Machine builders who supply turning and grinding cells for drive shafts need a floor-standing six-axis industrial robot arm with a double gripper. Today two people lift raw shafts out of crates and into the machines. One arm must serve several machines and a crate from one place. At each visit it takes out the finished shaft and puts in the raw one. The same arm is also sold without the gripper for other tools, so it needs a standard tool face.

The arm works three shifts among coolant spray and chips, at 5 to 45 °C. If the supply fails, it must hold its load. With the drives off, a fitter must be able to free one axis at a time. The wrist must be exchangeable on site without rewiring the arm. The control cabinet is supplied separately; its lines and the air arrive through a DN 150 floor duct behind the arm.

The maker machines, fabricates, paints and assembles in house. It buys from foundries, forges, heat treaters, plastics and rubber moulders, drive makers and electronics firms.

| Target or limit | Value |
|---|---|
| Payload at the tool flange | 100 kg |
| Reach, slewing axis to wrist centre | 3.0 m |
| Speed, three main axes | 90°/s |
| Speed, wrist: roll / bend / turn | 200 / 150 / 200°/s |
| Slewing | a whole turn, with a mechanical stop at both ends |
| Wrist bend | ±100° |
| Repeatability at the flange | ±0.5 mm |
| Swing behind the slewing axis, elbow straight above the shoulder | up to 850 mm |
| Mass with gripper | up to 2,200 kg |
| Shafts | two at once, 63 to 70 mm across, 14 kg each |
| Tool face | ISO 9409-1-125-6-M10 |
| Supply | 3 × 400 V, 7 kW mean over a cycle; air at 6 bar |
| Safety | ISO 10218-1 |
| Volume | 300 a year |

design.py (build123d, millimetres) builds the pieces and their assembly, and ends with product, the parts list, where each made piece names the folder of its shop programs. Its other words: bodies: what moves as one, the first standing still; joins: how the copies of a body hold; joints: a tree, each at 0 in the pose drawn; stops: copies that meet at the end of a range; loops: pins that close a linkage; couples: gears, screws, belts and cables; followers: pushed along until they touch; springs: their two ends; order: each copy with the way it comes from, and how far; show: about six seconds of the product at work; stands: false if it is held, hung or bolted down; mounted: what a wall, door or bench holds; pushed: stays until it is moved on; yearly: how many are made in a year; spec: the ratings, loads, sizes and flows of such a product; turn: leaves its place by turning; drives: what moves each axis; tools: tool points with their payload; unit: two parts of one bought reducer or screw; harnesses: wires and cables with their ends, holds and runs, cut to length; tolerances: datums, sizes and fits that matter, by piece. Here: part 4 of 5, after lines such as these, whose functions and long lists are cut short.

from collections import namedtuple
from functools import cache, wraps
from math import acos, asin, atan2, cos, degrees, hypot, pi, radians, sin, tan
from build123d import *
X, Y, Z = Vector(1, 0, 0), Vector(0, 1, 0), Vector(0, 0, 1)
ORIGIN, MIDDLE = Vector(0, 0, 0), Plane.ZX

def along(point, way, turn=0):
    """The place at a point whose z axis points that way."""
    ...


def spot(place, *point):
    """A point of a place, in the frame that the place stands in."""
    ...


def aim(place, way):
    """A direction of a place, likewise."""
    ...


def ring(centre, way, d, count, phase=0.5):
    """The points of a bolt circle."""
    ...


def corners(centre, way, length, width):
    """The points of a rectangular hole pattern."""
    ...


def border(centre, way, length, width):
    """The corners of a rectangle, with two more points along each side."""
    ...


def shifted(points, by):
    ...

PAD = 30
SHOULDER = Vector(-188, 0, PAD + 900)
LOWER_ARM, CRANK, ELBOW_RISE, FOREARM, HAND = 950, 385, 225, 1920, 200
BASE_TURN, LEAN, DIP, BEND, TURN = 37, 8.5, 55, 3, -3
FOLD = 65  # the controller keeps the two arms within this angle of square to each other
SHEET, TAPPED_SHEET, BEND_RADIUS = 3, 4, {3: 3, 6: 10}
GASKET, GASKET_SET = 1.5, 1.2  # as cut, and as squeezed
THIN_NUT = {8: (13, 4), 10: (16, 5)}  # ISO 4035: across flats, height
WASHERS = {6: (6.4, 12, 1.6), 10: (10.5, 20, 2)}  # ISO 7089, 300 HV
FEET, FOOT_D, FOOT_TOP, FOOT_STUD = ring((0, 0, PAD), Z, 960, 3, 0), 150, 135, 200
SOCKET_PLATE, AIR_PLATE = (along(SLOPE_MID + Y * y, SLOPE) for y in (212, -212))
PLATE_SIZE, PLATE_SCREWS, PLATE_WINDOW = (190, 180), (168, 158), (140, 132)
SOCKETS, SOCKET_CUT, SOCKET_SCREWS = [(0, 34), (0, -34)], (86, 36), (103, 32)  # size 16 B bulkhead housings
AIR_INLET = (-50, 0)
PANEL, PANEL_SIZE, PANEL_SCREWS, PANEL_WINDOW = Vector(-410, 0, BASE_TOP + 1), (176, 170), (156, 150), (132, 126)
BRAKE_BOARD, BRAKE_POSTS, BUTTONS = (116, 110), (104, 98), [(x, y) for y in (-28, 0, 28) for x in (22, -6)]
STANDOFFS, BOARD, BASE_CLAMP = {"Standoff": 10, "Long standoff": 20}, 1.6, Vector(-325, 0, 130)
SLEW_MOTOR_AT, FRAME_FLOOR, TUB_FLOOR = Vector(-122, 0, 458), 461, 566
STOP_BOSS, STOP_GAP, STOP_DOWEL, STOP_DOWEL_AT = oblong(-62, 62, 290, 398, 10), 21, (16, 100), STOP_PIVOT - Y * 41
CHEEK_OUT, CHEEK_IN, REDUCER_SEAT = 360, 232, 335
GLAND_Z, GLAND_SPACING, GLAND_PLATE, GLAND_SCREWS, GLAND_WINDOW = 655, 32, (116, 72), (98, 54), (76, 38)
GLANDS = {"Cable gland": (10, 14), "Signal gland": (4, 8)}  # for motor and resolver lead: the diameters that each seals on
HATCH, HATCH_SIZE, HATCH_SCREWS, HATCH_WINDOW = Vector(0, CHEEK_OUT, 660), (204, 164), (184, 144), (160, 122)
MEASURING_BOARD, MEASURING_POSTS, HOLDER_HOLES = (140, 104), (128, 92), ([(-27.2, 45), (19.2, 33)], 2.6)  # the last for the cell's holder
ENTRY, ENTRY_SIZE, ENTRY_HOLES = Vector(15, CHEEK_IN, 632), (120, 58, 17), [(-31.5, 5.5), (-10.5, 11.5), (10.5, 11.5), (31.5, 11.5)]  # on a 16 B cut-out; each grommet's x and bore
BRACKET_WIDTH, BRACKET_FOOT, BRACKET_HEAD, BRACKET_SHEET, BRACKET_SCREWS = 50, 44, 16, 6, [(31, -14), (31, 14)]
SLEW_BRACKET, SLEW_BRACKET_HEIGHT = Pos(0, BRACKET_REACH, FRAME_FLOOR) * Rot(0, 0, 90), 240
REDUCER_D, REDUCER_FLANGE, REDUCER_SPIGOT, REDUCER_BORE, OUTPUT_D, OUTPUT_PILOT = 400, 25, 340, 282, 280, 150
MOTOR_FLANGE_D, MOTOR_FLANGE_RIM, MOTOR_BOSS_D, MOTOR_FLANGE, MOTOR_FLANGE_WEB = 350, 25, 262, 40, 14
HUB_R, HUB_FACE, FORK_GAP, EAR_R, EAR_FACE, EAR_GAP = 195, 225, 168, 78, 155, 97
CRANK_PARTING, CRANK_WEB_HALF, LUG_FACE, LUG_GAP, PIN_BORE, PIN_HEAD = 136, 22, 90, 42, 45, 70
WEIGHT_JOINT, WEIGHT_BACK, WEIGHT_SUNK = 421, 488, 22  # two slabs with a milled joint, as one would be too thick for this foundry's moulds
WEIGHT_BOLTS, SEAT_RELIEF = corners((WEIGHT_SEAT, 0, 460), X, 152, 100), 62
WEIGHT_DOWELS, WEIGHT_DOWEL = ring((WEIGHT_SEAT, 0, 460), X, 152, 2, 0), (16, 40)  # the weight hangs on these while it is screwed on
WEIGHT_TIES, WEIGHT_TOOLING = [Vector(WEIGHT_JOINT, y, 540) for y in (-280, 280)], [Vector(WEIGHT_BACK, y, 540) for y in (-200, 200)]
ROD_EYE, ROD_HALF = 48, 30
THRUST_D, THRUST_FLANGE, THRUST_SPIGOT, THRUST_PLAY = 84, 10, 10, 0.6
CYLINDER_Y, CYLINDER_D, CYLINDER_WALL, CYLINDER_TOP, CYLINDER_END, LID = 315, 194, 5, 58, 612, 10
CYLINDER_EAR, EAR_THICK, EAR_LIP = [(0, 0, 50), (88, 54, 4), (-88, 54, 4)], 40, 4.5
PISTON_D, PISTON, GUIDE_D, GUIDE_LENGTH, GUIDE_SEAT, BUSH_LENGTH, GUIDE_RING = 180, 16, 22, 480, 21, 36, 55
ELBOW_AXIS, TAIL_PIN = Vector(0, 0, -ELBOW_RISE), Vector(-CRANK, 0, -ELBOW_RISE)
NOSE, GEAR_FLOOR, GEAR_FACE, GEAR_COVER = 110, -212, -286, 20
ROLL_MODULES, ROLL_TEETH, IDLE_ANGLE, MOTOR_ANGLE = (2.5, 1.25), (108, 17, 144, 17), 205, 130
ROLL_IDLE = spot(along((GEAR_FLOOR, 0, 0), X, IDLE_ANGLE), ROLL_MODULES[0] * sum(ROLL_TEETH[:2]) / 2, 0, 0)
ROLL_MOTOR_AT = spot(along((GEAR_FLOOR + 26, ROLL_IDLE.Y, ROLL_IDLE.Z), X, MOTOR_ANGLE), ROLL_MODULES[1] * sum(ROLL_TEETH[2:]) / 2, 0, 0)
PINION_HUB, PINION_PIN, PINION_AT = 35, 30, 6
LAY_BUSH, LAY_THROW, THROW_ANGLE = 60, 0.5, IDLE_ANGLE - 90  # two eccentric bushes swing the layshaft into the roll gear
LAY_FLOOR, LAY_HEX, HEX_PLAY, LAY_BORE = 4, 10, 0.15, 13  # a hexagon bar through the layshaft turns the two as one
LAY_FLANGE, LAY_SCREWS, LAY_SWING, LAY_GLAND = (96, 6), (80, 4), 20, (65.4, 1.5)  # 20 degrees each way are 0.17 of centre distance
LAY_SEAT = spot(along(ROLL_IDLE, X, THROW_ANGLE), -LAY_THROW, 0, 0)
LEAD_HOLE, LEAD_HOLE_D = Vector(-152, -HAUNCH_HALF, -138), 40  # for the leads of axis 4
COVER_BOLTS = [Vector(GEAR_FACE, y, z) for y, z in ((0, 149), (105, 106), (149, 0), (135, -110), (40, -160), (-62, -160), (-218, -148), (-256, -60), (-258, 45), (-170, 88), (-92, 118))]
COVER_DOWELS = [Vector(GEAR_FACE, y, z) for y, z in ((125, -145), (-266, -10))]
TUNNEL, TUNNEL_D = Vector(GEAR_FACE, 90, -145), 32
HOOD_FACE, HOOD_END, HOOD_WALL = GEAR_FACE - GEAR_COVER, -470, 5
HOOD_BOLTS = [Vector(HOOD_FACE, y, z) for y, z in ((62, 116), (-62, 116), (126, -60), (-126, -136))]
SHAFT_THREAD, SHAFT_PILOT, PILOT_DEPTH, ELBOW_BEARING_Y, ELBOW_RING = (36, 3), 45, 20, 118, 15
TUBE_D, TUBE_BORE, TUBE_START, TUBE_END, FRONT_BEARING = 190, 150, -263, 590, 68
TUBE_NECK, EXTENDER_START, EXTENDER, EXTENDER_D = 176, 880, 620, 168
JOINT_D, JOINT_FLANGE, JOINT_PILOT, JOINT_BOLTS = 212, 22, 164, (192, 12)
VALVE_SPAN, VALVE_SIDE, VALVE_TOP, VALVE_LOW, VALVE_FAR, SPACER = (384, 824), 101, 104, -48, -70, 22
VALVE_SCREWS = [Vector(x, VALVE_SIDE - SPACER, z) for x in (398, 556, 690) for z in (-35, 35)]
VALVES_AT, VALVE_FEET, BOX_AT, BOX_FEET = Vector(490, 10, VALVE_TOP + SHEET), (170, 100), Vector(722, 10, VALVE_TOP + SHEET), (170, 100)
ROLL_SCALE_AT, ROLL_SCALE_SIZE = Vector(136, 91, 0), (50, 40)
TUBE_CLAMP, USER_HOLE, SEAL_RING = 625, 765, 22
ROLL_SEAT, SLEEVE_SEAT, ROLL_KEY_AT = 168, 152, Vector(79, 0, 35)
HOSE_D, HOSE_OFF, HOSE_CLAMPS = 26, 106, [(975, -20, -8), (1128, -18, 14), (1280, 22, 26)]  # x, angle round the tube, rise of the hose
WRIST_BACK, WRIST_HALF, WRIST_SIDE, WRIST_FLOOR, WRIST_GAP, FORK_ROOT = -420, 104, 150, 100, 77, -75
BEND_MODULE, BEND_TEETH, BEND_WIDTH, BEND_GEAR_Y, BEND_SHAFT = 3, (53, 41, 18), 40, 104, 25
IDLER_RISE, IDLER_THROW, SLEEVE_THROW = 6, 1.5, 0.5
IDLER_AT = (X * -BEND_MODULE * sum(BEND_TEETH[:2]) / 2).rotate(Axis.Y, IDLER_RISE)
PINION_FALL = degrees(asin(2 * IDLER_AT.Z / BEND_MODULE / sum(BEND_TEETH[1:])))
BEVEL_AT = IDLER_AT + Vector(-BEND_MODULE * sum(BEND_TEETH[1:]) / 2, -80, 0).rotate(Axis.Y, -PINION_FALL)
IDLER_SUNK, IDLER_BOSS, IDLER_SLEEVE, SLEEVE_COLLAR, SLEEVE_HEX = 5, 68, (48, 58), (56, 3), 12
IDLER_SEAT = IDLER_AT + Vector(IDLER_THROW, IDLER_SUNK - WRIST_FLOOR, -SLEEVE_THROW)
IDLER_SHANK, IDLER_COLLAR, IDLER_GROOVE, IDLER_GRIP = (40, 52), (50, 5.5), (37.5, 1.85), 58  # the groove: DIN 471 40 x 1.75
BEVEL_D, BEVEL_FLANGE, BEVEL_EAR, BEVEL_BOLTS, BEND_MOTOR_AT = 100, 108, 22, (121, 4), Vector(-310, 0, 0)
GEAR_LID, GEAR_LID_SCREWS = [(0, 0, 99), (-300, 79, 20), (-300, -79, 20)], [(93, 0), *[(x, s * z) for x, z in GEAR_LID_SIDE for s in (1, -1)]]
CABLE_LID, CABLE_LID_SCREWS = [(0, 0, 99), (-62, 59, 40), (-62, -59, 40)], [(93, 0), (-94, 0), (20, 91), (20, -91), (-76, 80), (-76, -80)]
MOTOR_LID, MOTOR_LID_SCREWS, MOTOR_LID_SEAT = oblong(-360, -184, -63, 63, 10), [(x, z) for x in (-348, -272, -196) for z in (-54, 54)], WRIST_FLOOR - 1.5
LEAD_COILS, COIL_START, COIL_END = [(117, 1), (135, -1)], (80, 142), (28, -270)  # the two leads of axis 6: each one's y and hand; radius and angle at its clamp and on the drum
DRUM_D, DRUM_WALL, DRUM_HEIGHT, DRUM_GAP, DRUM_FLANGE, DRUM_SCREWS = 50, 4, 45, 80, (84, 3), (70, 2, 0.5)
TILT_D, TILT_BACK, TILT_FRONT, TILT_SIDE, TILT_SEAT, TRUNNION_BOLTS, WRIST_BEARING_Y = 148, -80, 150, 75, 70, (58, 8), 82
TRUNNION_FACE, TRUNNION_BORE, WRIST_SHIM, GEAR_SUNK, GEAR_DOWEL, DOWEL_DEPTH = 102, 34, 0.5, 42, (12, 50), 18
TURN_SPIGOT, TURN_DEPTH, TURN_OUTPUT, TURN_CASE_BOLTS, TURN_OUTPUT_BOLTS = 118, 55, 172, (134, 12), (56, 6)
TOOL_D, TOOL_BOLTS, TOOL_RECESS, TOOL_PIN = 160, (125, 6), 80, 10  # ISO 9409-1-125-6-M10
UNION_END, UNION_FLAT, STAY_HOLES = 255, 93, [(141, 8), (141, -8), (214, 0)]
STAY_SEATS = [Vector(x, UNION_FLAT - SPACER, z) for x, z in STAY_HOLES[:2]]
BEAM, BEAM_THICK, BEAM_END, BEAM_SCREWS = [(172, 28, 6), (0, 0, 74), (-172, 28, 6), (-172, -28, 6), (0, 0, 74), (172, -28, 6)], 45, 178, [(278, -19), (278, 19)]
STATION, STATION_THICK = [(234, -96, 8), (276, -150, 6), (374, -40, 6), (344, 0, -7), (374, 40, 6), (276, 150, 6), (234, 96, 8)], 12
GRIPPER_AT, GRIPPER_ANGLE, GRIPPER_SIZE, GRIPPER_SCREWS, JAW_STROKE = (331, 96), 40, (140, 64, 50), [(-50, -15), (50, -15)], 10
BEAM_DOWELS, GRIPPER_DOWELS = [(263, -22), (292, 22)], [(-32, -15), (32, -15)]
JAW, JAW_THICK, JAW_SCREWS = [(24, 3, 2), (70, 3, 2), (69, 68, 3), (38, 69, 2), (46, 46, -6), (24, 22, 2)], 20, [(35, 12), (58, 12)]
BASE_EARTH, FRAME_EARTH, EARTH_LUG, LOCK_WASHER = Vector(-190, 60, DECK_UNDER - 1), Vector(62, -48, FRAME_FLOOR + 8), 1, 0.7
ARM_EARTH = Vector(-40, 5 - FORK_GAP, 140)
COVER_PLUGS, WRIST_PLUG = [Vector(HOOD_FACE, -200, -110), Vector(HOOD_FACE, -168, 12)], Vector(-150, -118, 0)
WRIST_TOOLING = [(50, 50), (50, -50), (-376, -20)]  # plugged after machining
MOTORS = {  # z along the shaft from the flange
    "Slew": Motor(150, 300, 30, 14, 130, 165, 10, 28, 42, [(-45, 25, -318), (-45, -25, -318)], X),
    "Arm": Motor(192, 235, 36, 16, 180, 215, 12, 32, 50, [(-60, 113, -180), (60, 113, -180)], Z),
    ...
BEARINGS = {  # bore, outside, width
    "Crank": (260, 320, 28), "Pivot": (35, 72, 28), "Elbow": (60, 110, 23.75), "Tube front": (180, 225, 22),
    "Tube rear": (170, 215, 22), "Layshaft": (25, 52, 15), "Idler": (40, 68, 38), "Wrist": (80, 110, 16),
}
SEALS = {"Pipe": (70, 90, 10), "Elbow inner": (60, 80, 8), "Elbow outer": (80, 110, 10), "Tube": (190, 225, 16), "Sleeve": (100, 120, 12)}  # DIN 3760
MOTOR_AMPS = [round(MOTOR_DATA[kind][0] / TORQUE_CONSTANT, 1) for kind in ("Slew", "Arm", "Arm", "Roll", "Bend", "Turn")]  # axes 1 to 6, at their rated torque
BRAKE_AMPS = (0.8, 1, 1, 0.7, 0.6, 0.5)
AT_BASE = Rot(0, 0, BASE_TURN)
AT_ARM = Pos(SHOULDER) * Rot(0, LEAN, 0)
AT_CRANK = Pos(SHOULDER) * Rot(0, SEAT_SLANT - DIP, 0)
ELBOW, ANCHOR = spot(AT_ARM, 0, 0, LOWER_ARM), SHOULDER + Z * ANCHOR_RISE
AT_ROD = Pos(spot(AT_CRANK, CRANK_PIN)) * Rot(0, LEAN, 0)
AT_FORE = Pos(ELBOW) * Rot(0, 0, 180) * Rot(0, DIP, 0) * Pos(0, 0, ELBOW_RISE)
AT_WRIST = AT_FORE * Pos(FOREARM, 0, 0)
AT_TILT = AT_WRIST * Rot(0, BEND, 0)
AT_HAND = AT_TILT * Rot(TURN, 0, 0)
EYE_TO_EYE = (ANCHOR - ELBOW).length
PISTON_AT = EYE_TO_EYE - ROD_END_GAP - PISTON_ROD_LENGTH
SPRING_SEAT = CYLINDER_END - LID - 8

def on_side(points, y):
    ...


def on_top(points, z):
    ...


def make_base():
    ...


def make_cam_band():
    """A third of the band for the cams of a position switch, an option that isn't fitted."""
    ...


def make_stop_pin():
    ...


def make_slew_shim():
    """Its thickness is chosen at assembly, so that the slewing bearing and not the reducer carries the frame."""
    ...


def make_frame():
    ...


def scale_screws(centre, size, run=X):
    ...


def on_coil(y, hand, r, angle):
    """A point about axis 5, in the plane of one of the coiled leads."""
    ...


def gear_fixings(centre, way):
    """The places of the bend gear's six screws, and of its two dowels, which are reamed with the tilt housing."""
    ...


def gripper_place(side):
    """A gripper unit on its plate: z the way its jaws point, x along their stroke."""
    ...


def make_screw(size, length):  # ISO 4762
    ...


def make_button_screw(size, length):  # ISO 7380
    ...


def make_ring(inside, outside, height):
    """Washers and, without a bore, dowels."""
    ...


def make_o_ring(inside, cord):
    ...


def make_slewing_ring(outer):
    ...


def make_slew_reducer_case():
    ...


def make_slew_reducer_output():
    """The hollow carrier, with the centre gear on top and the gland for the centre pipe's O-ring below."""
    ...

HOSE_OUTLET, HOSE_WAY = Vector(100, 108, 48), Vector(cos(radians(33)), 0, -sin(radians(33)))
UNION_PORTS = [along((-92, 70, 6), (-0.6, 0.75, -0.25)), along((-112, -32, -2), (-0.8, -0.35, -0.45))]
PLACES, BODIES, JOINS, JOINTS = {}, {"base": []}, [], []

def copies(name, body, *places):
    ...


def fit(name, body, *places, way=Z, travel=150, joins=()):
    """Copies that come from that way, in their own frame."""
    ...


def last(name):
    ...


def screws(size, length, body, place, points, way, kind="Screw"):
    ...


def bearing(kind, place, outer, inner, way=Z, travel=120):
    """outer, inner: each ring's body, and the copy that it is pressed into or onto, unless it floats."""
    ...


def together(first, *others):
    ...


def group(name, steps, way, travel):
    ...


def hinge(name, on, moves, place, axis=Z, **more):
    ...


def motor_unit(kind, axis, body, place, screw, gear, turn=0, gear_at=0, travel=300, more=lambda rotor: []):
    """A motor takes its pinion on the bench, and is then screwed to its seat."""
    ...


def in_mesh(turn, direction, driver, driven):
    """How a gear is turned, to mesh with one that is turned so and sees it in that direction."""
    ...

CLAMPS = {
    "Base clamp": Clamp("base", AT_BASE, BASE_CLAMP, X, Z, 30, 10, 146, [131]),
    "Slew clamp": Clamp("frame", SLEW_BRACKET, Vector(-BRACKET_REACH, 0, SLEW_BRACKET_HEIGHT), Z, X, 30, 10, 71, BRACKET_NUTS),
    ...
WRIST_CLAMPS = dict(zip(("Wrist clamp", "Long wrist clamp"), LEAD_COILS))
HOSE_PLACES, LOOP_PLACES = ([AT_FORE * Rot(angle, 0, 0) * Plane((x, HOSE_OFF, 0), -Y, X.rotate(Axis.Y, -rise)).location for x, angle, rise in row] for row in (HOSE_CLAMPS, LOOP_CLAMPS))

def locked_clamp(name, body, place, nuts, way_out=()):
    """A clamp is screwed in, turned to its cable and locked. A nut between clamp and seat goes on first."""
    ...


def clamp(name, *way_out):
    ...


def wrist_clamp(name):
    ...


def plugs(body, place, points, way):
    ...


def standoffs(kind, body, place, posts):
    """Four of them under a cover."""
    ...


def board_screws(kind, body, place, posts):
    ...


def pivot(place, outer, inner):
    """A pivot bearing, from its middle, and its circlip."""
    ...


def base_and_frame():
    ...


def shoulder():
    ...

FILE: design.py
def elbow():
    house, housing = "elbow housing", ("elbow housing", "Elbow housing-1")
    forward = lambda x, at=ORIGIN, turn=0: AT_FORE * along((x, at.Y, at.Z), X, turn)
    backward = lambda x, at=ORIGIN, turn=0: AT_FORE * along((x, at.Y, at.Z), -X, -turn)
    lay_turn = in_mesh(0, IDLE_ANGLE, *ROLL_TEETH[:2])
    pinion_turn = in_mesh(lay_turn, MOTOR_ANGLE, *ROLL_TEETH[2:])
    layshaft = backward(GEAR_FLOOR + 15, ROLL_IDLE, lay_turn)
    fold = [-FOLD - LEAN - DIP, FOLD - LEAN - DIP]
    hinge("rod", "crank", "rod", AT_ROD, Y, range=fold)
    hinge("elbow", "lower arm", house, Pos(ELBOW), -Y, range=fold)
    hinge("roll", house, "forearm", AT_FORE, X, range=[-300, 300])
    hinge("layshaft", house, "layshaft", layshaft, -Z)
    rod = [fit("Parallel rod", "rod", AT_ROD), *[s for k, z, body in ((1, 0, "crank"), (2, LOWER_ARM, house)) for s in pivot(AT_ROD * along(Z * z, Y), ("rod", "Parallel rod-1"), (body, f"Rod pin-{k}"))]]
    rod += [fit("Thrust ring", "rod", *[AT_ROD * along(Z * z + way * (ROD_HALF - THRUST_SPIGOT), way) for z in (0, LOWER_ARM)], travel=30, joins=[("Parallel rod-1", "press")]) for way in (Y, -Y)]
    tube = [
        fit("Forearm tube", "forearm", forward(TUBE_START)),
        # A full-penetration V butt weld on a mandrel: TIG root, MAG fill, dressed flush, stress relieved and tested by ultrasound. Seats, flange and holes are cut after it.
        # The rated load gives it 10 MPa, a range of 21 against the 52 that such a weld (class 71) bears without end. Its groove is drawn unfilled
        fit("Tube neck", "forearm", forward(TUBE_END), joins=[("Forearm tube-1", "weld")]),
        fit("Cable sleeve", "forearm", backward(TUBE_START + 20), joins=[("Forearm tube-1", "press")]), *clamp("Tube clamp", X * 300),
        fit("Seal ring", "forearm", forward(FRONT_BEARING + BEARINGS["Tube front"][2]), way=-Z, travel=450, joins=[("Forearm tube-1", "press")]),
        fit("Tube seal", house, backward(NOSE - 1), travel=450, joins=[("Elbow housing-1", "press")]),
        bearing("Tube front", forward(FRONT_BEARING), housing, ("forearm", "Forearm tube-1"), -Z, 420),
    ]
    lay = [  # under the bench press, with the pinion's face on a ring anvil
        fit("Layshaft", "layshaft", layshaft), fit("Key", "layshaft", layshaft * Plane((11, 0, 77), Z, X).location),
        fit("Lay gear", "layshaft", layshaft * Pos(0, 0, 68), joins=[("Layshaft-1", "press")]),
        bearing("Layshaft", layshaft * Pos(0, 0, 89), (house,), ("layshaft", "Layshaft-1")),
    ]
    cover = [fit("Gear cover", house, forward(HOOD_FACE)), fit("Sleeve seal", house, forward(HOOD_FACE + 7), joins=[("Gear cover-1", "press")])]
    flange_face = HOOD_FACE - LAY_FLANGE[1]
    flange_bolts = ring((flange_face, LAY_SEAT.Y, LAY_SEAT.Z), X, *LAY_SCREWS)
    eccentric = [fit("Eccentric flange", house, forward(flange_face, LAY_SEAT, THROW_ANGLE)), fit("Eccentric bar", house, forward(flange_face, ROLL_IDLE, THROW_ANGLE), joins=[("Eccentric flange-1", "glue")])]
    cross_pin = lambda rotor: [fit("Pinion pin", "roll rotor", rotor * along((-PINION_HUB / 2, 0, PINION_AT + PINION_PIN), X), joins=[("Roll pinion-1", "press")])]
    gearbox = [
        fit("Elbow housing", house, AT_FORE), *clamp("Elbow clamp"), fit("Grommet", house, AT_FORE * along(LEAD_HOLE, -Y), travel=30, joins=[("Elbow housing-1", "press")]),
        *group("tube", tube, aim(AT_FORE, X), 500), bearing("Tube rear", forward(GEAR_FLOOR), housing, ("forearm", "Forearm tube-1"), -Z),
        fit("Eccentric bush", house, backward(GEAR_FLOOR + 15 + LAY_FLOOR, LAY_SEAT, THROW_ANGLE)),
        fit("Layshaft roller bearing", house, layshaft),
        fit("Tube key", "forearm", forward(TUBE_START) * Plane(ROLL_KEY_AT, Z, X).location, travel=12),
        fit("Roll gear", "forearm", backward(GEAR_FLOOR), joins=[("Forearm tube-1", "press")]),  # shrunk on; the nut sets the bearings while it is warm
        fit("Tube nut", "forearm", backward(GEAR_FLOOR - 33)),
        *group("layshaft", lay, aim(AT_FORE, -X), 300),
        fit("Dowel 6x20", house, backward(GEAR_FACE + 10, COVER_DOWELS[0]), travel=30, joins=[("Elbow housing-1", "press")]),
        fit("Diamond pin", house, AT_FORE * Plane(COVER_DOWELS[1] + X * 10, COVER_DOWELS[0] - COVER_DOWELS[1], -X).location, travel=30, joins=[("Elbow housing-1", "press")]),
        {"group": "gear cover", "steps": cover}, {"put": ["@gear cover"], "path": [aim(AT_FORE, -X) * 22, aim(AT_FORE, Z) * 400]},
        screws(6, 25, house, AT_FORE, shifted(COVER_BOLTS, X * -13), -X), *clamp("Rear clamp"), plugs(house, AT_FORE, COVER_PLUGS, -X),
        fit("Eccentric O-ring", house, backward(HOOD_FACE + LAY_GLAND[1] / 2, LAY_SEAT), travel=20), *group("eccentric", eccentric, aim(AT_FORE, -X), 130),
        fit("Washer M6", house, *[AT_FORE * along(p, -X) for p in flange_bolts], travel=20), screws(6, 16, house, AT_FORE, shifted(flange_bolts, X * -WASHERS[6][2]), -X),
        *motor_unit("Roll", "roll", house, ROLL_MOTOR, 20, "Roll pinion", -pinion_turn, PINION_AT, 120, cross_pin),
    ]
    pin = lambda centre, body, lug: [
        fit("Rod pin", body, along(centre - Y * (LUG_FACE + 10), Y), way=-Z, travel=190, joins=[(lug, "press")]),
        fit("Pin sleeve", body, along(centre + Y * (LUG_FACE + 10), -Y), way=-Z), screws(12, 35, body, Pos(), [centre + Y * (LUG_FACE + 10)], Y)]
    steps = [*group("rod", rod, aim(AT_ARM, Z), 400), *pin(AT_ROD.position, "crank", "Crank-1"), *group("elbow housing", gearbox, Z, 500)]
    for way in (-Y, Y):
        out = lambda y: along(ELBOW + way * y, way)
        steps += [
            fit("Elbow shaft", house, out(LUG_FACE - 60)), fit("Elbow inner seal", "lower arm", out(ELBOW_BEARING_Y - 12), travel=250, joins=[("Lower arm-1", "press")]),
            bearing("Elbow", out(ELBOW_BEARING_Y), ("lower arm", "Lower arm-1"), (house, last("Elbow shaft")), travel=250),
            fit("Elbow seal ring", house, out(ELBOW_BEARING_Y + BEARINGS["Elbow"][2]), travel=250),
            fit("Elbow outer seal", "lower arm", out(EAR_FACE - 1 - SEALS["Elbow outer"][2]), travel=250, joins=[("Lower arm-1", "press")]),  # lip outward, to let old grease pass
            fit("Elbow nut", house, out(ELBOW_BEARING_Y + BEARINGS["Elbow"][2] + ELBOW_RING), travel=250),
        ]
    weight_screws = lambda length, points: screws(20, length, "crank", AT_CRANK, [Vector(WEIGHT_BACK - WEIGHT_SUNK, p.Y, p.Z) for p in points], X)
    weight = [*[fit(name, "crank", AT_CRANK, way=X) for name in ("Counterweight", "Outer weight")], weight_screws(80, WEIGHT_TIES)]
    return [*steps, *pin(spot(AT_FORE, TAIL_PIN), house, "Elbow housing-1"),
            fit("Weight dowel", "crank", *[AT_CRANK * along(p - X * WEIGHT_DOWEL[1] / 2, X) for p in WEIGHT_DOWELS], travel=40, joins=[("Crank-1", "press")]),
            *group("counterweight", weight, aim(AT_CRANK, X), 150), weight_screws(140, WEIGHT_BOLTS)]


def spring_cylinder(side, way):
    case, rod = f"{side} cylinder", f"{side} piston"
    top = Plane(ELBOW + way * CYLINDER_Y, (ANCHOR - ELBOW).cross(-way), ANCHOR - ELBOW).location
    down, up = (lambda z: top * Pos(0, 0, z)), (lambda z: top * Pos(0, 0, z) * Rot(180, 0, 0))
    ear, eye, k = top * Rot(90, 180, 0), down(EYE_TO_EYE), len(PLACES.get("Piston", [])) + 1
    hinge(f"{side} anchor", "frame", rod, Pos(eye.position), Y)
    JOINTS.append({"name": f"{side} stroke", "type": "slide", "on": rod, "moves": case, "at": down(CYLINDER_END).position, "axis": aim(top, -Z), "range": [-10, 240]})  # the arm uses -5 to 220 of it
    LOOPS.append({"between": [case, "elbow housing"], "at": top.position, "axis": Y})
    piston = [fit("Piston rod", rod, down(PISTON_AT)), fit("Piston", rod, down(PISTON_AT), way=-Z, joins=[(f"Piston rod-{k}", "weld")])]
    cap = [
        fit("Cylinder cap", case, down(CYLINDER_TOP)), fit("Cylinder ear", case, ear * Pos(0, 0, -EAR_LIP - BEARINGS["Pivot"][2] / 2), way=-Y, joins=[(f"Cylinder cap-{k}", "weld")]),
        fit("Guide tube", case, down(CYLINDER_TOP + 4), joins=[(f"Cylinder cap-{k}", "weld")]),
        fit("Guide bush", case, down(CYLINDER_TOP + 4 + GUIDE_LENGTH - BUSH_LENGTH), joins=[(f"Guide tube-{k}", "press")]),
    ]
    cylinder = [  # MAG welds; the cap goes on under a press
        fit("Cylinder tube", case, down(CYLINDER_TOP + LID)), fit("Cylinder end", case, up(CYLINDER_END), way=-Z, joins=[(f"Cylinder tube-{k}", "weld")]),
        *[fit(name, case, down(PISTON_AT + PISTON), way=-Z, travel=560) for name in ("Outer spring", "Inner spring")],
        *group(f"{side} piston", piston, aim(top, -Z), 600), *group(f"{side} cap", cap, aim(top, -Z), 520),
        fit("Guide ring", case, up(CYLINDER_END + 4), way=-Z, joins=[(f"Cylinder end-{k}", "press")]),
        together(fit("Rod end", rod, eye), fit("Rod end ball", "frame", eye)),
        *pivot(ear, (case, f"Cylinder ear-{k}"), ("elbow housing", f"Elbow shaft-{k}")),
    ]
    JOINS.append([f"Cylinder cap-{k}", f"Cylinder tube-{k}", "weld"])
    COILS.extend({"copy": f"{name}-{k}", "from": [rod, spot(top, 0, 0, PISTON_AT + PISTON)], "to": [case, spot(top, 0, 0, SPRING_SEAT)]} for name in ("Outer spring", "Inner spring"))
    ends = [("frame", along(ANCHOR + way * (CYLINDER_Y + 11), way)), ("elbow housing", along(ELBOW + way * (CYLINDER_Y + BEARINGS["Pivot"][2] / 2), way))]
    return [*group(case, cylinder, way, 250), *[s for body, end in ends for s in (fit("End washer", body, end), screws(12, 25, body, end, [Z * 4], Z))]]

def wrist():
    arm, housing = "forearm", ("forearm", "Wrist housing-1")
    far = lambda at, y, turn=0: AT_WRIST * along((at.X, -y, at.Z), -Y, turn)
    lid = lambda y: AT_WRIST * along(Y * y, -Y)
    idler_turn = in_mesh(-BEND, 180 - IDLER_RISE, *BEND_TEETH[:2])
    pinion_turn = in_mesh(idler_turn, 180 + PINION_FALL, *BEND_TEETH[1:])
    collar_y = SLEEVE_COLLAR[1] - IDLER_SEAT.Y
    idler_y, pin_foot, drum = collar_y + IDLER_COLLAR[1], collar_y - IDLER_SHANK[1], AT_TILT * along(Y * TRUNNION_FACE, Y)
    idler_screw = far(IDLER_SEAT, pin_foot + IDLER_GRIP)
    gear_bolts, gear_dowels = gear_fixings(ORIGIN, -Y)
    case, output = (place * along(X * TILT_FRONT, X) for place in (AT_TILT, AT_HAND))
    hinge("bend", arm, "tilt housing", AT_WRIST, Y, range=[-120 - BEND, 120 - BEND])  # near both ends this gripper passes the wrist only with its beam along axis 5
    hinge("idler", arm, "idler", far(IDLER_AT, BEND_GEAR_Y), -Z)
    hinge("bend pinion", arm, "bend pinion", far(BEVEL_AT, BEND_GEAR_Y), -Z)
    hinge("turn", "tilt housing", "hand", case, range=[-300 - TURN, 300 - TURN])
    drive = [together(fit("Turn reducer case", "tilt housing", case), fit("Turn reducer output", "hand", output)), *motor_unit("Turn", "turn", "tilt housing", case * Pos(0, 0, -TURN_DEPTH), 16, "Turn input gear")]
    tilt = [
        fit("Tilt housing", "tilt housing", AT_TILT), *group("turn drive", drive, aim(case, Z), 250), screws(6, 25, "tilt housing", case, ring(Z * 13, Z, *TURN_CASE_BOLTS), Z),
        fit("Tool flange", "hand", AT_HAND * along(X * (TURN_OUTPUT - 4), X)), screws(10, 25, "hand", AT_HAND, ring(X * (HAND - 18), X, *TURN_OUTPUT_BOLTS), X),
    ]
    idler = [fit("Idler gear", "idler", far(IDLER_AT, idler_y, idler_turn)), bearing("Idler", far(IDLER_AT, idler_y), ("idler", "Idler gear-1"), (arm, "Idler pin-1"), -Z)]
    # Each wrist bearing is pressed onto its journal on the bench; the fork is then warmed to 60 C, so that the outer rings slide in.
    gear = [fit("Bend gear", "tilt housing", AT_TILT * along(-Y * TILT_SEAT, -Y)), bearing("Wrist", far(ORIGIN, WRIST_BEARING_Y), housing, ("tilt housing", "Bend gear-1"), -Z)]
    trunnion = [fit("Trunnion", "tilt housing", AT_TILT * along(Y * (TILT_SEAT + WRIST_SHIM), Y)), bearing("Wrist", AT_WRIST * along(Y * WRIST_BEARING_Y, Y), housing, ("tilt housing", "Trunnion-1"), -Z)]
    unit_steps = [
        fit("Wrist housing", arm, AT_WRIST), *[plugs(arm, AT_WRIST, on_side(WRIST_TOOLING, way.Y * (WRIST_FLOOR - 1)), way) for way in (Y, -Y)],
        *[s for name in WRIST_CLAMPS for s in wrist_clamp(name)], *group("tilt housing", tilt, aim(AT_WRIST, X), 250),
        *group("bend gear", gear, aim(AT_WRIST, -Y), 150), screws(10, 50, "tilt housing", AT_TILT, shifted(gear_bolts, Y * (GEAR_SUNK - BEND_GEAR_Y - BEND_WIDTH)), -Y),
        fit("Gear dowel", "tilt housing", *[AT_TILT * along(p + Y * (DOWEL_DEPTH - TILT_SEAT), -Y) for p in gear_dowels], joins=[("Tilt housing-1", "press"), ("Bend gear-1", "press")]),
        fit("Wrist shim", "tilt housing", AT_TILT * along(Y * TILT_SEAT, Y)), *group("trunnion", trunnion, aim(AT_WRIST, Y), 150),
        screws(10, 35, "tilt housing", AT_TILT, ring(Y * (WRIST_BEARING_Y + 8), Y, *TRUNNION_BOLTS), Y),
        fit("Lead drum", "tilt housing", drum), screws(4, 8, "tilt housing", drum, ring(Z * DRUM_FLANGE[1], Z, *DRUM_SCREWS), Z),
        together(fit("Bevel gear case", arm, far(BEVEL_AT, -BEVEL_AT.Y), travel=200), fit("Bevel gear output", "bend pinion", far(BEVEL_AT, -BEVEL_AT.Y, pinion_turn))),
        screws(8, 20, arm, AT_WRIST, ring(BEVEL_AT - Y * 10, Y, *BEVEL_BOLTS), -Y),
        fit("Bend pinion", "bend pinion", far(BEVEL_AT, BEND_GEAR_Y, pinion_turn), joins=[("Bevel gear output-1", "press")]),
        fit("Idler sleeve", arm, far(IDLER_SEAT, -IDLER_SEAT.Y - IDLER_SLEEVE[1], 90)), fit("Idler pin", arm, far(IDLER_AT, pin_foot)), *group("idler", idler, aim(AT_WRIST, -Y), 100),
        fit("Circlip", arm, far(IDLER_AT, idler_y + BEARINGS["Idler"][2]), travel=20, joins=[("Idler pin-1", "snap")]),
        fit("Idler washer", arm, idler_screw), screws(10, 90, arm, idler_screw, [Z * WASHERS[10][2]], Z),
        *motor_unit("Bend", "bend", arm, BEND_MOTOR, 25, "Bevel input gear"), *[plugs(arm, AT_WRIST, [WRIST_PLUG + way * (WRIST_HALF - 3)], way) for way in (Z, -Z)],
        fit("Gear lid gasket", arm, lid(-WRIST_SIDE)), fit("Gear lid", arm, lid(-WRIST_SIDE - GASKET_SET)),
        screws(5, 12, arm, AT_WRIST, on_side(GEAR_LID_SCREWS, -WRIST_SIDE - GASKET_SET - SHEET), -Y, "Button screw"),
    ]
    sideways = lambda name, x, way, travel: [{"put": copies(name, arm, AT_FORE * along(p + X * x, way)), "path": [aim(AT_FORE, way) * travel, aim(AT_FORE, p) * 100]} for p in ring(ORIGIN, X, *JOINT_BOLTS)]
    flange_screws = lambda x, way: sideways("Flange washer", x, way, 5) + sideways("Screw M10x40", x + way.X * WASHERS[10][2], way, 45)
    dowel = lambda x, seat, way: fit("Dowel 10x20", arm, AT_FORE * along((x - 10, JOINT_BOLTS[0] / 2, 0), X), way=way, joins=[(seat, "press")])
    return [
        dowel(EXTENDER_START, "Tube neck-1", Z), fit("Extender", arm, AT_FORE * along(X * EXTENDER_START, X)),
        *flange_screws(EXTENDER_START + JOINT_FLANGE, X),
        *group("wrist", [*unit_steps, dowel(EXTENDER_START + EXTENDER, "Wrist housing-1", -Z)], aim(AT_FORE, X), 200),
        *flange_screws(EXTENDER_START + EXTENDER - JOINT_FLANGE, -X),
    ]


def socket_sides(axis):
    """Whether an arm motor's power and resolver sockets lie behind (1) or in front of (-1) its axis."""
    return [1 if spot(ARM_MOTOR[axis], mouth).X > SHOULDER.X else -1 for mouth in MOTORS["Arm"].sockets]


def covers():
    hatch, panel = (place * Pos(0, 0, GASKET_SET) for place in (along(HATCH, Y), AT_BASE * Pos(PANEL)))
    sockets, air = AT_BASE * SOCKET_PLATE, AT_BASE * AIR_PLATE
    fixings = lambda body, place, pattern, thickness: screws(6, 12, body, place, corners(Z * thickness, Z, *pattern), Z, "Button screw")
    inlet = [fit("Air plate", "base", air), fit("Air inlet", "base", air * Pos(*AIR_INLET, SHEET)), fit("Air inlet nut", "base", air * Pos(*AIR_INLET, -4), way=-Z)]
    steps = [
        fit("Socket plate", "base", sockets), fixings("base", sockets, PLATE_SCREWS, TAPPED_SHEET),
        *[s for kind, at in zip(("Power", "Signal"), on_top(SOCKETS, TAPPED_SHEET))
          for s in (fit(f"{kind} socket", "base", sockets * Pos(at)), screws(4, 8, "base", sockets, corners(at + Z * 4, Z, *SOCKET_SCREWS), Z))],
        *group("air plate", inlet, aim(air, Z), 100), fixings("base", air, PLATE_SCREWS, SHEET),
    ]
    for axis, place in GLAND_PLATES.items():
        glands, nuts = ([place * along((s * GLAND_SPACING / 2, 0, z), Z, 30) for s in socket_sides(axis)] for z in (TAPPED_SHEET, -3))
        parts = [fit("Gland plate", "frame", place), together(*[fit(name, "frame", at) for name, at in zip(GLANDS, glands)]), fit("Gland nut", "frame", *nuts, way=-Z)]
        steps += [*group(f"{axis} glands", parts, aim(place, Z), 100), fixings("frame", place, GLAND_SCREWS, TAPPED_SHEET)]
    brakes = [
        fit("Brake panel", "base", panel), fit("Release button", "base", *[panel * Pos(p) for p in on_top(BUTTONS, SHEET)], joins=[("Brake board-1", "solder")]),
        fit("Button nut", "base", *[panel * along(p, -Z) for p in on_top(BUTTONS, 0)]), *standoffs("Long standoff", "base", panel, BRAKE_POSTS),
        fit("Brake board", "base", panel * Pos(0, 0, -STANDOFFS["Long standoff"] - BOARD), way=-Z), board_screws("Long standoff", "base", panel, BRAKE_POSTS),
    ]
    measuring = [
        fit("Board cover", "frame", hatch), *standoffs("Standoff", "frame", hatch, MEASURING_POSTS),
        fit("Measuring board", "frame", hatch * Pos(0, 0, -STANDOFFS["Standoff"]) * Rot(180, 0, 0)), board_screws("Standoff", "frame", hatch, MEASURING_POSTS),
    ]
    for name, parts, gasket, body, place, pattern in (("brake panel", brakes, "Panel gasket", "base", panel, PANEL_SCREWS), ("board cover", measuring, "Board gasket", "frame", hatch, HATCH_SCREWS)):
        steps += [fit(gasket, body, place * Pos(0, 0, -GASKET_SET), travel=60), *group(name, parts, aim(place, Z), 60), screws(6, 12, body, place, border(Z * SHEET, Z, *pattern), Z, "Button screw")]
    entry = along(ENTRY, -Y)  # it is shut last, so that the leads can be drawn out to the board while that is plugged
    return [
        *steps, fit("Cable entry", "frame", entry, travel=40), screws(5, 30, "frame", entry, corners(Z * ENTRY_SIZE[2], Z, *SOCKET_SCREWS), Z),
        *[fit(f"{kind} plug", "base", sockets * Pos(at)) for kind, at in zip(("Power", "Signal"), on_top(SOCKETS, TAPPED_SHEET))],
    ]


def lids():
    arm, near = "forearm", lambda y: AT_WRIST * along(Y * y, -Y)
    return [
        {"put": copies("Rear cover", "elbow housing", AT_FORE), "path": [aim(AT_FORE, -X) * 200]}, screws(6, 25, "elbow housing", AT_FORE, shifted(HOOD_BOLTS, X * -15), -X),
        *[s for name, points, y in (("Cable lid", CABLE_LID_SCREWS, WRIST_SIDE), ("Motor lid", MOTOR_LID_SCREWS, MOTOR_LID_SEAT))
          for s in (fit(f"{name} gasket", arm, near(y + GASKET), way=-Z), fit(name, arm, near(y + GASKET_SET + SHEET), way=-Z),
                    screws(5, 12, arm, AT_WRIST, on_side(points, y + GASKET_SET + SHEET), Y, "Button screw"))],
    ]


def valves_and_gripper():
    arm, union = "forearm", along(X * HAND, X)
    valves = [fit("Valve bracket", arm, AT_FORE), *[s for name, at, feet in (("Valve island", VALVES_AT, VALVE_FEET), ("Junction box", BOX_AT, BOX_FEET))
              for s in (fit(name, arm, AT_FORE * Pos(at)), screws(5, 12, arm, AT_FORE, corners(at - Z * SHEET, Z, *feet), -Z, "Button screw"))]]
    steps = [
        fit("Roll scale", arm, AT_FORE * along(ROLL_SCALE_AT, Y, 90)), screws(4, 8, arm, AT_FORE, scale_screws(ROLL_SCALE_AT + Y * 2, ROLL_SCALE_SIZE, Z), Y),
        fit("Spacer", arm, *[AT_FORE * along(p, Y) for p in VALVE_SCREWS]), *group("valves", valves, aim(AT_FORE, Y), 300),
        screws(6, 35, arm, AT_FORE, shifted(VALVE_SCREWS, Y * (SPACER + SHEET)), Y),
        *[s for name, places in (("Hose clamp", HOSE_PLACES), ("Loop clamp", LOOP_PLACES)) for place in places for s in locked_clamp(name, arm, place, [HOSE_OFF - EXTENDER_D / 2 - THIN_NUT[8][1]])],
        *clamp("Hose post"), *clamp("Loop post"),
        together(fit("Union core", "hand", AT_HAND * union), fit("Union ring", "tilt housing", AT_TILT * union)),
        fit("Spacer", "tilt housing", *[AT_TILT * along(p, Y) for p in STAY_SEATS]), fit("Union stay", "tilt housing", AT_TILT * along(Y * (UNION_FLAT + SHEET), -Y), way=-Z),
        *[screws(6, length, "tilt housing", AT_TILT, [(x, UNION_FLAT + SHEET, z)], Y) for (x, z), length in zip(STAY_HOLES, (35, 35, 12))],
        fit("Gripper beam", "hand", AT_HAND * along(X * UNION_END, X)), screws(10, 90, "hand", AT_HAND, ring(X * (UNION_END + BEAM_THICK - 25), X, *TOOL_BOLTS), X),
    ]
    for name, station in (("near", AT_HAND), ("far", AT_HAND * Rot(180, 0, 0))):
        parts = [fit("Gripper plate", "hand", station * along(Y * (BEAM_END + STATION_THICK), -Y))]
        for side in (1, -1):
            body = station * Pos(0, BEAM_END - GRIPPER_SIZE[1] / 2, 0) * gripper_place(side)
            k, halves = len(PLACES.get("Gripper body", [])) + 1, (("a", body), ("b", body * Rot(0, 0, 180)))
            gripper = [together(fit("Gripper body", "hand", body), *[fit("Gripper slide", f"jaw {k}{half}", place) for half, place in halves])]
            for half, place in halves:
                jaw = f"jaw {k}{half}"
                JOINTS.append({"name": jaw, "type": "slide", "on": "hand", "moves": jaw, "at": spot(place, 46, 0, -12), "axis": aim(place, -X), "range": [0, JAW_STROKE]})
                gripper += [fit("Jaw", jaw, place * along(Y * JAW_THICK / 2, -Y)), screws(6, 30, jaw, place, on_side(JAW_SCREWS, -JAW_THICK / 2), -Y)]
            parts += [fit("Dowel 6x20", "hand", *[body * along(p, -Y) for p in on_side(GRIPPER_DOWELS, GRIPPER_SIZE[1] / 2 + STATION_THICK)], way=-Z, travel=30, joins=[(last("Gripper plate"), "press")]),
                      *group(f"gripper {k}", gripper, aim(station, -Y), 100), screws(8, 25, "hand", body, on_side(GRIPPER_SCREWS, GRIPPER_SIZE[1] / 2 + STATION_THICK), Y)]
        dowel, diamond = on_side(BEAM_DOWELS, BEAM_END - 12)
        steps += [*[fit(pin, "hand", station * Plane(at, dowel - diamond, Y).location, travel=30, joins=[("Gripper beam-1", "press")]) for pin, at in (("Dowel 6x20", dowel), ("Diamond pin", diamond))],
                  *group(f"{name} station", parts, aim(station, Y), 100), screws(12, 35, "hand", station, on_side(BEAM_SCREWS, BEAM_END + STATION_THICK), Y)]
    return steps


def installation():  # on site the pads are anchored first, and the robot is lowered onto their studs
    feet = [AT_BASE * Pos(foot) for foot in FEET]
    pads = [foot * Pos(0, 0, -PAD) * Rot(0, 0, turn) for foot, turn in zip(feet, (-90, 0, 180))]
    return [
        fit("Guide sleeve", "base", *feet[1:], way=-Z, travel=25), fit("Floor pad", "base", *pads, way=-Z, travel=20),
        fit("Foot stud", "base", *pads, travel=250), fit("Foot washer", "base", *[foot * Pos(0, 0, FOOT_TOP - PAD) for foot in feet]),
        fit("Foot nut", "base", *[foot * Pos(0, 0, FOOT_TOP - PAD + 4) for foot in feet]), fit("Duct mouth", "base", DUCT, way=-Z),
    ]


LOOPS, COILS = [{"between": ["rod", "elbow housing"], "at": spot(AT_FORE, TAIL_PIN), "axis": Y}], []
SLEW_MOTOR = along(SLEW_MOTOR_AT, -Z)
ARM_MOTOR = {axis: along(SHOULDER + way * (REDUCER_SEAT + REDUCER_FLANGE + MOTOR_FLANGE), -way, turn) for axis, way, turn in (("shoulder", -Y, 0), ("crank", Y, 180))}
ROLL_MOTOR, BEND_MOTOR = AT_FORE * along(ROLL_MOTOR_AT, -X), AT_WRIST * along(BEND_MOTOR_AT, X)
GLAND_PLATES = {axis: along(Vector(SHOULDER.X, 0, GLAND_Z) + way * CHEEK_OUT, way) for axis, way in (("shoulder", -Y), ("crank", Y))}
EARTH_POINTS = {"base": AT_BASE * along(BASE_EARTH, -Z, 180), "frame": Pos(FRAME_EARTH), "lower arm": AT_ARM * Plane(ARM_EARTH, Z, Y).location}
DUCT = along((-575, -560, 72), (0.55, 0.8, 0.24))
ORDER = [*base_and_frame(), *shoulder(), *elbow(), *spring_cylinder("near", -Y), *spring_cylinder("far", Y), *covers(), *wrist(), *valves_and_gripper(), *lids(), *installation()]

# 3 x 400 V, 2.3 to 18.1 A an axis (MOTOR_AMPS; 2.6 times that for the peak torque, for seconds): six drive stages > power socket > U, V, W and PE of each motor.
# Axes 2 and 3 have the socket's eight 40 A contacts, leads of 6 mm2 and 28 A plugs: 18.1 A give 28 N m, or 4,200 at the joint through 185:1 at 81%.
# RELEASE, 24 V 4.6 A: brake contactor > power socket > brake board > a 1.5 A fuse > each brake. +24V, fused 6.3 A on that board, feeds its release buttons.
# Motor and brake leads are single 600 V wires, for the twist; from the socket to each motor they lie in closed PUR sleeve, on which the glands seal.
# Each resolver has four twisted pairs under a screen, whose drain wire has a pin of its own and is grounded on the measuring board.
# +24V, 0.2 A: signal socket > measuring board, which excites and reads each resolver, chains the thermistors and answers over RS-485.
# User outputs, 24 V 0.1 A each: signal socket > junction box > four valves. Air, 6 bar: inlet > valves > near and far hoses > rotary union > grippers.
# Grippers 1 and 4 hold one shaft, 2 and 3 the other (61 to 72 across, to 16 kg); each pair has one valve to close it and one to open it.
AXES, BENCH, PAIRS = range(1, 7), Pos(), "0.14 screened twisted-pair robot cable"
CORE_COLOURS = ("white", "brown", "green", "yellow", "grey", "pink", "blue", "red", "black")  # DIN 47100
PHASES, PHASE_MM2 = {"U": "black", "V": "brown", "W": "grey", "PE": "green-yellow"}, (2.5, 6, 6, 1.5, 1, 0.75)
SOCKET_COLUMNS, BOARD_PLUGS = (3, 1, 2, 4, 5, 6), ("data", "resolvers1", "resolvers2", "resolvers3")
DATA_NETS, USER_NETS = ["+24V", "GND", "RS485_A", "RS485_B", "PTC0", "PTC6", "GND"], ["VALVE1", "VALVE2", "VALVE3", "VALVE4", "USER_0V"]
WRIST_PLUGS = {"motor6": ("M12 power 6", Vector(-600, 54, 20)), "resolver6": ("M12 12", Vector(-600, 54, -20))}


def end(copy, by, place, at, out, **more):
    ways = {word: aim(place, more.pop(word)) for word in ("exit", "row") if word in more}
    return {**({"on": copy} if copy else {}), "by": by, "at": spot(place, at), "out": aim(place, out), **ways, **more}


def insert(kind, columns, rows):
    """The terminals behind a bulkhead socket."""
    place = PLACES[f"{kind} socket"][0]
    terminals = {str(k + 1): spot(place, 8 * (k // rows - (columns - 1) / 2), 7 * (k % rows - (rows - 1) / 2), -10) for k in range(columns * rows)}
    if kind == "Power":
        terminals |= {f"PE{k}": spot(place, x, 0, -10) for k, x in ((1, -37), (2, 37))}  # the two earth contacts, which mate first
    return end(f"{kind} socket-1", "spring", place, Z * -10, -Z, pins=terminals)


def motor_plugs(axis, kind, copy, place, size, **more):
    motor = MOTORS[kind]
    ends = {f"{use}{axis}": end(f"{kind} motor stator-{copy}", f"{size} {poles}", place, mouth, motor.out, **more) for (use, poles), mouth in zip((("motor", 6), ("resolver", 9)), motor.sockets)}
    if kind == "Arm":
        ends[f"motor{axis}"]["mm2"] = 6  # 2 mm contacts with the crimp barrel for 4 to 6 mm2
    return ends


def held(name, k=1):
    place = PLACES[name][k - 1]
    return {"by": f"{name}-{k}", "at": place.position, "along": aim(place, Z)}


def screwed_on(name):
    """The last of the screws that hold a group."""
    lists = [ORDER, *[s["steps"] for s in ORDER if "steps" in s]]
    return next(screwed["put"][-1] for steps in lists for put, screwed in zip(steps, steps[1:]) if put.get("put") == [f"@{name}"])


def breakout(place, at, way):
    return {"at": spot(place, at), "along": aim(place, way)}


def via(place, *points):
    return [spot(place, p) for p in points]


def sleeved(*run, cover="braid"):
    return {"via": list(run), "cover": cover}


def jacketed(*run):
    return sleeved(*run, cover="sleeve")


def motor_nets(axis):
    """Each lead's net, colour and current."""
    phases = [(f"{phase}{axis}", colour, MOTOR_AMPS[axis - 1]) if phase != "PE" else (phase, colour, 0) for phase, colour in PHASES.items()]
    return [*phases, (f"BRAKE{axis}", "red", BRAKE_AMPS[axis - 1]), ("GND", "blue", BRAKE_AMPS[axis - 1])]


def resolver_nets(axis):
    return ["EXC", "GND", *[f"{wave}{axis}_{side}" for wave in ("SIN", "COS") for side in "PN"], f"PTC{axis - 1}", f"PTC{axis}", "GND"]


def motor_wires(axis):
    sources = [*[(f"power.{4 * SOCKET_COLUMNS[axis - 1] - 3 + k}", f"{PHASE_MM2[axis - 1]} mm2 flex 600 V") for k in range(4)], *[(f"brakes.{axis + k}", "0.5 mm2 flex 600 V") for k in (0, 6)]]
    return [[net, source, f"motor{axis}.{pin}", f"{size} {colour}", amps] for pin, ((net, colour, amps), (source, size)) in enumerate(zip(motor_nets(axis), sources), 1)]


def cable(kind, start, finish, nets, first=lambda k: k + 1, second=lambda k: k + 1):
    return {"kind": f"{len(nets)}x{kind}", "from": start, "to": finish, "cores": [[net, str(first(k)), str(second(k)), CORE_COLOURS[k], 0.1] for k, net in enumerate(nets)]}


def resolver_cable(axis):
    return cable(PAIRS, f"resolvers{(axis + 1) // 2}", f"resolver{axis}", resolver_nets(axis), lambda k: k + (1 if axis % 2 else 10))


def hose(d, start, finish, colour="black"):
    return {"kind": f"{colour} PU hose {d}x{d - 2}", "d": d, "from": start, "to": finish}


def arm_motor_runs(axis, name, side):
    """From the breakout in a cheek, through the glands and up to the motor's angled plugs."""
    return [covered(f"cheek{axis}", 410, *via(GLAND_PLATES[name], *[(s * GLAND_SPACING / 2, 0, z) for z in (-20, 5, 32)]), Vector(SHOULDER.X + 30 * s, side * 470, GLAND_Z + 15), f"{use}{axis}")
            for covered, use, s in zip((jacketed, lambda *run: list(run)), ("motor", "resolver"), socket_sides(name))]


SERVICE_LOOP = [Vector(770 + 55 * k, 50, 0).rotate(Axis.X, 90 * k) for k in range(7)]  # drawn out, it lets the wrist's four plugs be mated in front of the extender
ROBOT_HARNESS = {  # it is laid while the forearm is still open at its neck; the clamps are shut with axes 1 and 4 at mid travel
    "name": "Robot harness", "after": screwed_on("crank glands"),
    "ends": {
        "power": insert("Power", 7, 4), "signal": insert("Signal", 8, 2), "air": end("Air inlet-1", "fitting", PLACES["Air inlet"][0], Z * -18, -Z),
        **{f"{body} earth": end(f"Earth screw-{k}", "ring M6", place, ORIGIN, X, row=Z) for k, (body, place) in enumerate(EARTH_POINTS.items(), 1)},
        "brake supply": {"board": "Brake board-1", "ref": "J1"}, "brakes": {"board": "Brake board-1", "ref": "J2"}, "data": {"board": "Measuring board-1", "ref": "J1"},
        **{name: {"board": "Measuring board-1", "ref": ref, "keyed": "by polarising pegs"} for name, ref in (("resolvers1", "J2"), ("resolvers2", "J3"), ("resolvers3", "J4"))},
        **motor_plugs(1, "Slew", 1, SLEW_MOTOR, "M23"), **motor_plugs(4, "Roll", 1, ROLL_MOTOR, "M17"), **motor_plugs(5, "Bend", 1, BEND_MOTOR, "M17"),
        **motor_plugs(2, "Arm", 1, ARM_MOTOR["shoulder"], "M23", exit=Y, fitted_in_place=True), **motor_plugs(3, "Arm", 2, ARM_MOTOR["crank"], "M23", exit=Y, fitted_in_place=True),
        **{name: end(None, by, AT_WRIST, at, -X, mates=f"Axis 6 {name[:-1]} lead.plug", body="forearm") for name, (by, at) in WRIST_PLUGS.items()},
        "user": end("Junction box-1", "M12 5", AT_FORE, BOX_AT + (50, -62, 30), -Y, after=screwed_on("valves")),
        "valves": end("Valve island-1", "fitting", AT_FORE, VALVES_AT + (50, -62, 15), -Y, after=screwed_on("valves")),
    },
    "holds": {
        **{name: held(name) for name in CLAMPS if name not in ("Hose post", "Loop post")},
        "base": breakout(AT_BASE, BASE_CLAMP - X * 40, X), "tub": breakout(BENCH, Z * (FRAME_FLOOR + SLEW_BRACKET_HEIGHT + 35), Z),
        "bracket": {"tie": "Slew bracket-1", **breakout(SLEW_BRACKET, (BRACKET_SHEET + 12, 0, SLEW_BRACKET_HEIGHT - 42), -Z)},
        "cheek2": breakout(BENCH, (-160, -245, 645), -Y), "cheek3": breakout(BENCH, (-170, 245, 645), Y), "board": breakout(BENCH, (5, 130, 612), Y),
        **{f"{name} entry": {"by": "Cable entry-1", "at": ENTRY + (x, -ENTRY_SIZE[2] / 2, 0), "along": Y, "after": "Cable entry-1"} for name, (x, _) in zip(BOARD_PLUGS, ENTRY_HOLES)},
        "keel": breakout(AT_FORE, (-120, 0, -160), -X), "neck": breakout(AT_FORE, X * (TUBE_CLAMP + 60), X), "extender": breakout(AT_FORE, X * 1180, X),
    },
    "runs": [
        *[covered(name, length, spot(AT_BASE, -445, y, 135), "base") for covered, name, length, y in ((jacketed, "power", 310, 60), (sleeved, "signal", 250, 50), (sleeved, "air", 290, -50))],
        ["base", 230, "base earth"], ["tub", 425, (20, 0, 762), (45, -10, 720), (50, -25, 590), (125, -48, 500), "frame earth"], ["Lower arm clamp", 305, spot(AT_ARM, -40, -120, 260), "lower arm earth"],
        sleeved("brake supply", 175, "base"), sleeved("brakes", 185, "base"), jacketed("base", 40, "Base clamp"),
        jacketed("Base clamp", 945, *via(AT_BASE, (-150, 0, 75), (-40, 0, 95), (0, 0, 190), (0, 0, 460)), "Slew clamp", 35, "tub"),
        jacketed("tub", 130, (-40, -15, 776), "motor1"), ["tub", 130, (-40, 15, 776), "resolver1"],
        jacketed("tub", 500, (-6, -15, 785), (-20, -55, 802), (-25, -92, 750), (-25, -92, 660), (-45, -128, 608), (-100, -170, 610), "cheek2"), jacketed("board", 230, (-80, 175, 605), "cheek3"),
        *arm_motor_runs(2, "shoulder", -1), *arm_motor_runs(3, "crank", 1),
        jacketed("tub", 270, (8, 15, 790), (20, 55, 808), (15, 88, 750), "bracket", 85, "board"),
        *[["board", outside, f"{name} entry", inside, name] for name, outside, inside in zip(BOARD_PLUGS, (105, 100, 105, 110), (130, 125, 120, 115))],
        jacketed("tub", 585, (8, -12, 795), (25, -55, 825), (30, -105, 770), (0, -122, 695), (-80, -124, 660), (-170, -125, 682), "Shoulder clamp", 640, *via(AT_ARM, (0, -115, 0), (-35, -105, 200)), "Lower arm clamp",
                 305, "Fork clamp", 455, *via(AT_FORE, (25, 0, -235), (-20, 0, -172)), "Elbow clamp", 28, "keel"),
        *[jacketed("keel", length, *via(AT_FORE, (LEAD_HOLE.X, -50, z), (LEAD_HOLE.X, -125, z), (-136, y, -85)), name) for name, length, y, z in (("motor4", 340, -215, -144), ("resolver4", 305, -175, -132))],
        jacketed("keel", 380, *via(AT_FORE, (-150, 50, -150), TUNNEL + X * 96, TUNNEL - X * GEAR_COVER), "Rear clamp", 1220, *via(AT_FORE, (-320, 0, 0), (100, 0, 0)), "Tube clamp", 60, "neck"),
        ["neck", 345, *via(AT_FORE, (USER_HOLE + 5, -85, 0), (USER_HOLE + 5, -155, 65)), "user"],
        ["neck", 480, *via(AT_FORE, (USER_HOLE - 6, -85, 0), (700, -150, 50), (580, -135, 115)), "valves"],
        jacketed("neck", 795, *via(AT_FORE, *SERVICE_LOOP), "extender"), *[run for axis, length in ((5, 190), (6, 125)) for run in (jacketed("extender", length, f"motor{axis}"), ["extender", length, f"resolver{axis}"])],
    ],
    "wires": [*[wire for axis in AXES for wire in motor_wires(axis)], *[["PE", start, f"{body} earth.1", f"{mm2} mm2 flex green-yellow"] for start, body, mm2 in zip(("power.PE1", "power.PE2", "frame earth.1"), EARTH_POINTS, (6, 6, 4))],
              *[[net, f"power.{24 + pin}", f"brake supply.{pin}", f"1 mm2 flex 600 V {colour}", sum(BRAKE_AMPS)] for pin, (net, colour) in enumerate((("RELEASE", "orange"), ("+24V", "red"), ("GND", "blue"), ("GND", "blue")), 1)]],
    "cables": [*map(resolver_cable, AXES), cable(PAIRS, "signal", "data", DATA_NETS),
               cable("0.25 screened robot cable", "signal", "user", USER_NETS, lambda k: k + 9), hose(8, "air", "valves")],
}


def axis_6_lead(holder, use, cover, to_clamp, to_motor, wires):
    """It is fitted while the wrist is on the bench. From its clamp to the drum it lies in a flat coil, which axis 5 winds and unwinds without twist."""
    (by, at), (y, hand) = WRIST_PLUGS[f"{use}6"], WRIST_CLAMPS[holder]
    z, tie = 16 * hand, COIL_END[1]
    coil = [on_coil(y, hand, *(a + (b - a) * k / 9 for a, b in zip(COIL_START, COIL_END))) for k in range(1, 9)]
    return {
        "name": f"Axis 6 {use} lead", "after": screwed_on("bend motor"),
        "ends": {"plug": end(None, by, AT_WRIST, at, X, mates=f"Robot harness.{use}6", body="forearm", fitted_in_place=True),
                 "motor": end("Turn motor stator-1", "lead", AT_TILT, (0, MOTORS["Turn"].square / 2, -z / 3), Y, row=X, pitch=1)},
        "holds": {"clamp": held(holder), "drum": {"tie": "Lead drum-1", **breakout(AT_TILT, on_coil(y, hand, *COIL_END), on_coil(0, hand, 1, tie - 90))}},
        "runs": [sleeved("plug", to_clamp, *via(AT_WRIST, (-490, 66, z / 2), (-400, 67, z / 2), (-290, 74, z), (-180, 70, z), (-110, 98, z / 2)), "clamp", 385, *via(AT_WRIST, *coil), "drum",
                         to_motor, *via(AT_TILT, on_coil(y, hand, 29, 35), on_coil(y - 4, hand, 14, -10), (0, 95, -z / 3)), "motor", cover=cover)],
        "wires": [[net, f"plug.{pin}", f"motor.{pin}", size, amps] for pin, (net, size, amps) in enumerate(wires, 1)],
    }


AXIS_6_LEADS = [
    axis_6_lead("Wrist clamp", "motor", "sleeve", 540, 130, [(net, f"0.5 mm2 PTFE 600 V {colour}", amps) for net, colour, amps in motor_nets(6)]),
    axis_6_lead("Long wrist clamp", "resolver", "grey braid", 555, 150, [(net, f"AWG24 PTFE {colour}", 0.1) for net, colour in zip(resolver_nets(6), CORE_COLOURS)]),  # twisted in pairs; the braid is tinned copper, on the drain wire
]
VALVE_LEAD = {
    "name": "Valve lead", "after": screwed_on("valves"),
    "ends": {"box": end("Junction box-1", "M12 5", AT_FORE, BOX_AT + (-10, -62, 30), -Y, exit=-X), "valves": end("Valve island-1", "M12 5", AT_FORE, VALVES_AT + (90, -62, 15), -Y, exit=X)},
    "runs": [["box", 125, "valves"]], "cables": [cable("0.25 cable", "box", "valves", USER_NETS)],
}
NEAR_PORT, FAR_PORT = (end("Union ring-1", "fitting", PLACES["Union ring"][0] * port, ORIGIN, Z) for port in UNION_PORTS)

NEAR_HOSES = {
    "name": "Near hoses", "after": "Union stay-1",
    "ends": {"valves": end("Valve island-1", "fitting", AT_FORE, VALVES_AT + HOSE_OUTLET + HOSE_WAY * 14, HOSE_WAY), "union": NEAR_PORT},
    "holds": {"post": held("Hose post"), **{f"clamp{k}": held("Hose clamp", k) for k in (1, 2, 3)}},
    "runs": [sleeved("valves", 425, *via(AT_FORE, (700, 122, 70), (840, 124, -20)), "clamp1", 156, "clamp2", 175, "clamp3", 396, "post", cover="conduit 19"),
             sleeved("post", 785, *via(AT_WRIST, (-10, -150, 214), (121, -240, 164)), "union")],
    "cables": [hose(8, "valves", "union")] * 2,
}
FAR_HOSES = {
    "name": "Far hoses", "after": "Union stay-1",
    "ends": {"valves": end("Valve island-1", "fitting", AT_FORE, VALVES_AT + (-90, -62, 15), -Y), "union": FAR_PORT},
    "holds": {"post": held("Loop post"), **{f"clamp{k}": held("Loop clamp", k) for k in (1, 2)}},
    "runs": [sleeved("valves", 655, *via(AT_FORE, (450, -125, 70), (600, -115, -20), (770, -116, -42), (880, -121, -18)), "clamp1", 319, "clamp2", 285, "post",
                     745, *via(AT_WRIST, (-169, -204, -119), (-25, -212, -160), (106, -196, -100)), "union")],
    "cables": [hose(8, "valves", "union")] * 2,
}


def gripper_hose(k, station, side):
    port = Vector(0, 0.26, 0.966 * side)
    return {"name": f"Gripper hose {k}", "runs": [["union", 175, *via(station, (262, 36, 118 * side), (303, 62, 98 * side)), "gripper"]], "cables": [hose(6, "union", "gripper")] * 2,
            "ends": {"union": end("Union core-1", "fitting", station, X * 241 + port * 75, port), "gripper": end(f"Gripper body-{k}", "fitting", PLACES["Gripper body"][k - 1], (0, -GRIPPER_SIZE[1] / 2, -30), -Y)}}


def floor_line(name, start, line, across, length):
    """A line to the cabinet, which goes on through the floor duct."""
    return {"name": name, "ends": {"robot": start, "duct": end(None, "open", DUCT, (*across, 0), Z)}, "runs": [["robot", length, spot(DUCT, *across, 185), "duct"]], "cables": [{**line, "from": "robot", "to": "duct"}]}


def floor_plug(kind):
    return end(f"{kind} socket-1", "heavy-duty", PLACES[f"{kind} plug"][0], (-77, 0, 72), -X, drawn=f"{kind} plug-1", keyed="by coding pins")


HARNESSES = [
    ROBOT_HARNESS, *AXIS_6_LEADS, VALVE_LEAD, NEAR_HOSES, FAR_HOSES,
    *[gripper_hose(k, AT_HAND * Rot(180 * (k > 2), 0, 0), 1 if k % 2 else -1) for k in range(1, 5)],
    floor_line("Power cable", floor_plug("Power"), {"kind": "hybrid motor cable", "d": 27, "amps": max(MOTOR_AMPS)}, (-20, 50), 535),
    floor_line("Signal cable", floor_plug("Signal"), {"kind": "screened cable", "d": 12, "amps": 0.5}, (15, 58), 475),
    floor_line("Air line", end("Air inlet-1", "fitting", PLACES["Air inlet"][0], Z * 24, Z), hose(8, "robot", "duct", "grey"), (45, 45), 415),
]

if __name__ == "__main__":
    assembly = Compound(children=[
        PLACES["Frame"][0] * make_frame(),  # Frame-1
        PLACES["Slew shim"][0] * make_slew_shim(),  # Slew shim-1
        PLACES["Slew reducer case"][0] * make_slew_reducer_case(),  # Slew reducer case-1
        PLACES["Slew reducer output"][0] * make_slew_reducer_output(),  # Slew reducer output-1
        *[place * make_screw(12, 50) for place in PLACES["Screw M12x50"]],  # Screw M12x50
        PLACES["Pipe O-ring"][0] * make_o_ring(69, 3),  # Pipe O-ring-1
        PLACES["Base"][0] * make_base(),  # Base-1
        PLACES["Slewing bearing outer ring"][0] * make_slewing_ring(True),  # Slewing bearing outer ring-1
        PLACES["Slewing bearing inner ring"][0] * make_slewing_ring(False),  # Slewing bearing inner ring-1
        *[place * make_screw(12, 45) for place in PLACES["Screw M12x45"]],  # Screw M12x45
        *[place * make_cam_band() for place in PLACES["Cam band"]],  # Cam band
        *[place * make_button_screw(8, 12) for place in PLACES["Button screw M8x12"]],  # Button screw M8x12
        PLACES["Stop pin"][0] * make_stop_pin(),  # Stop pin-1
        PLACES["Stop dowel"][0] * make_ring(0, *STOP_DOWEL),  # Stop dowel-1
        *[place * make_screw(12, 70) for place in PLACES["Screw M12x70"]],  # Screw M12x70
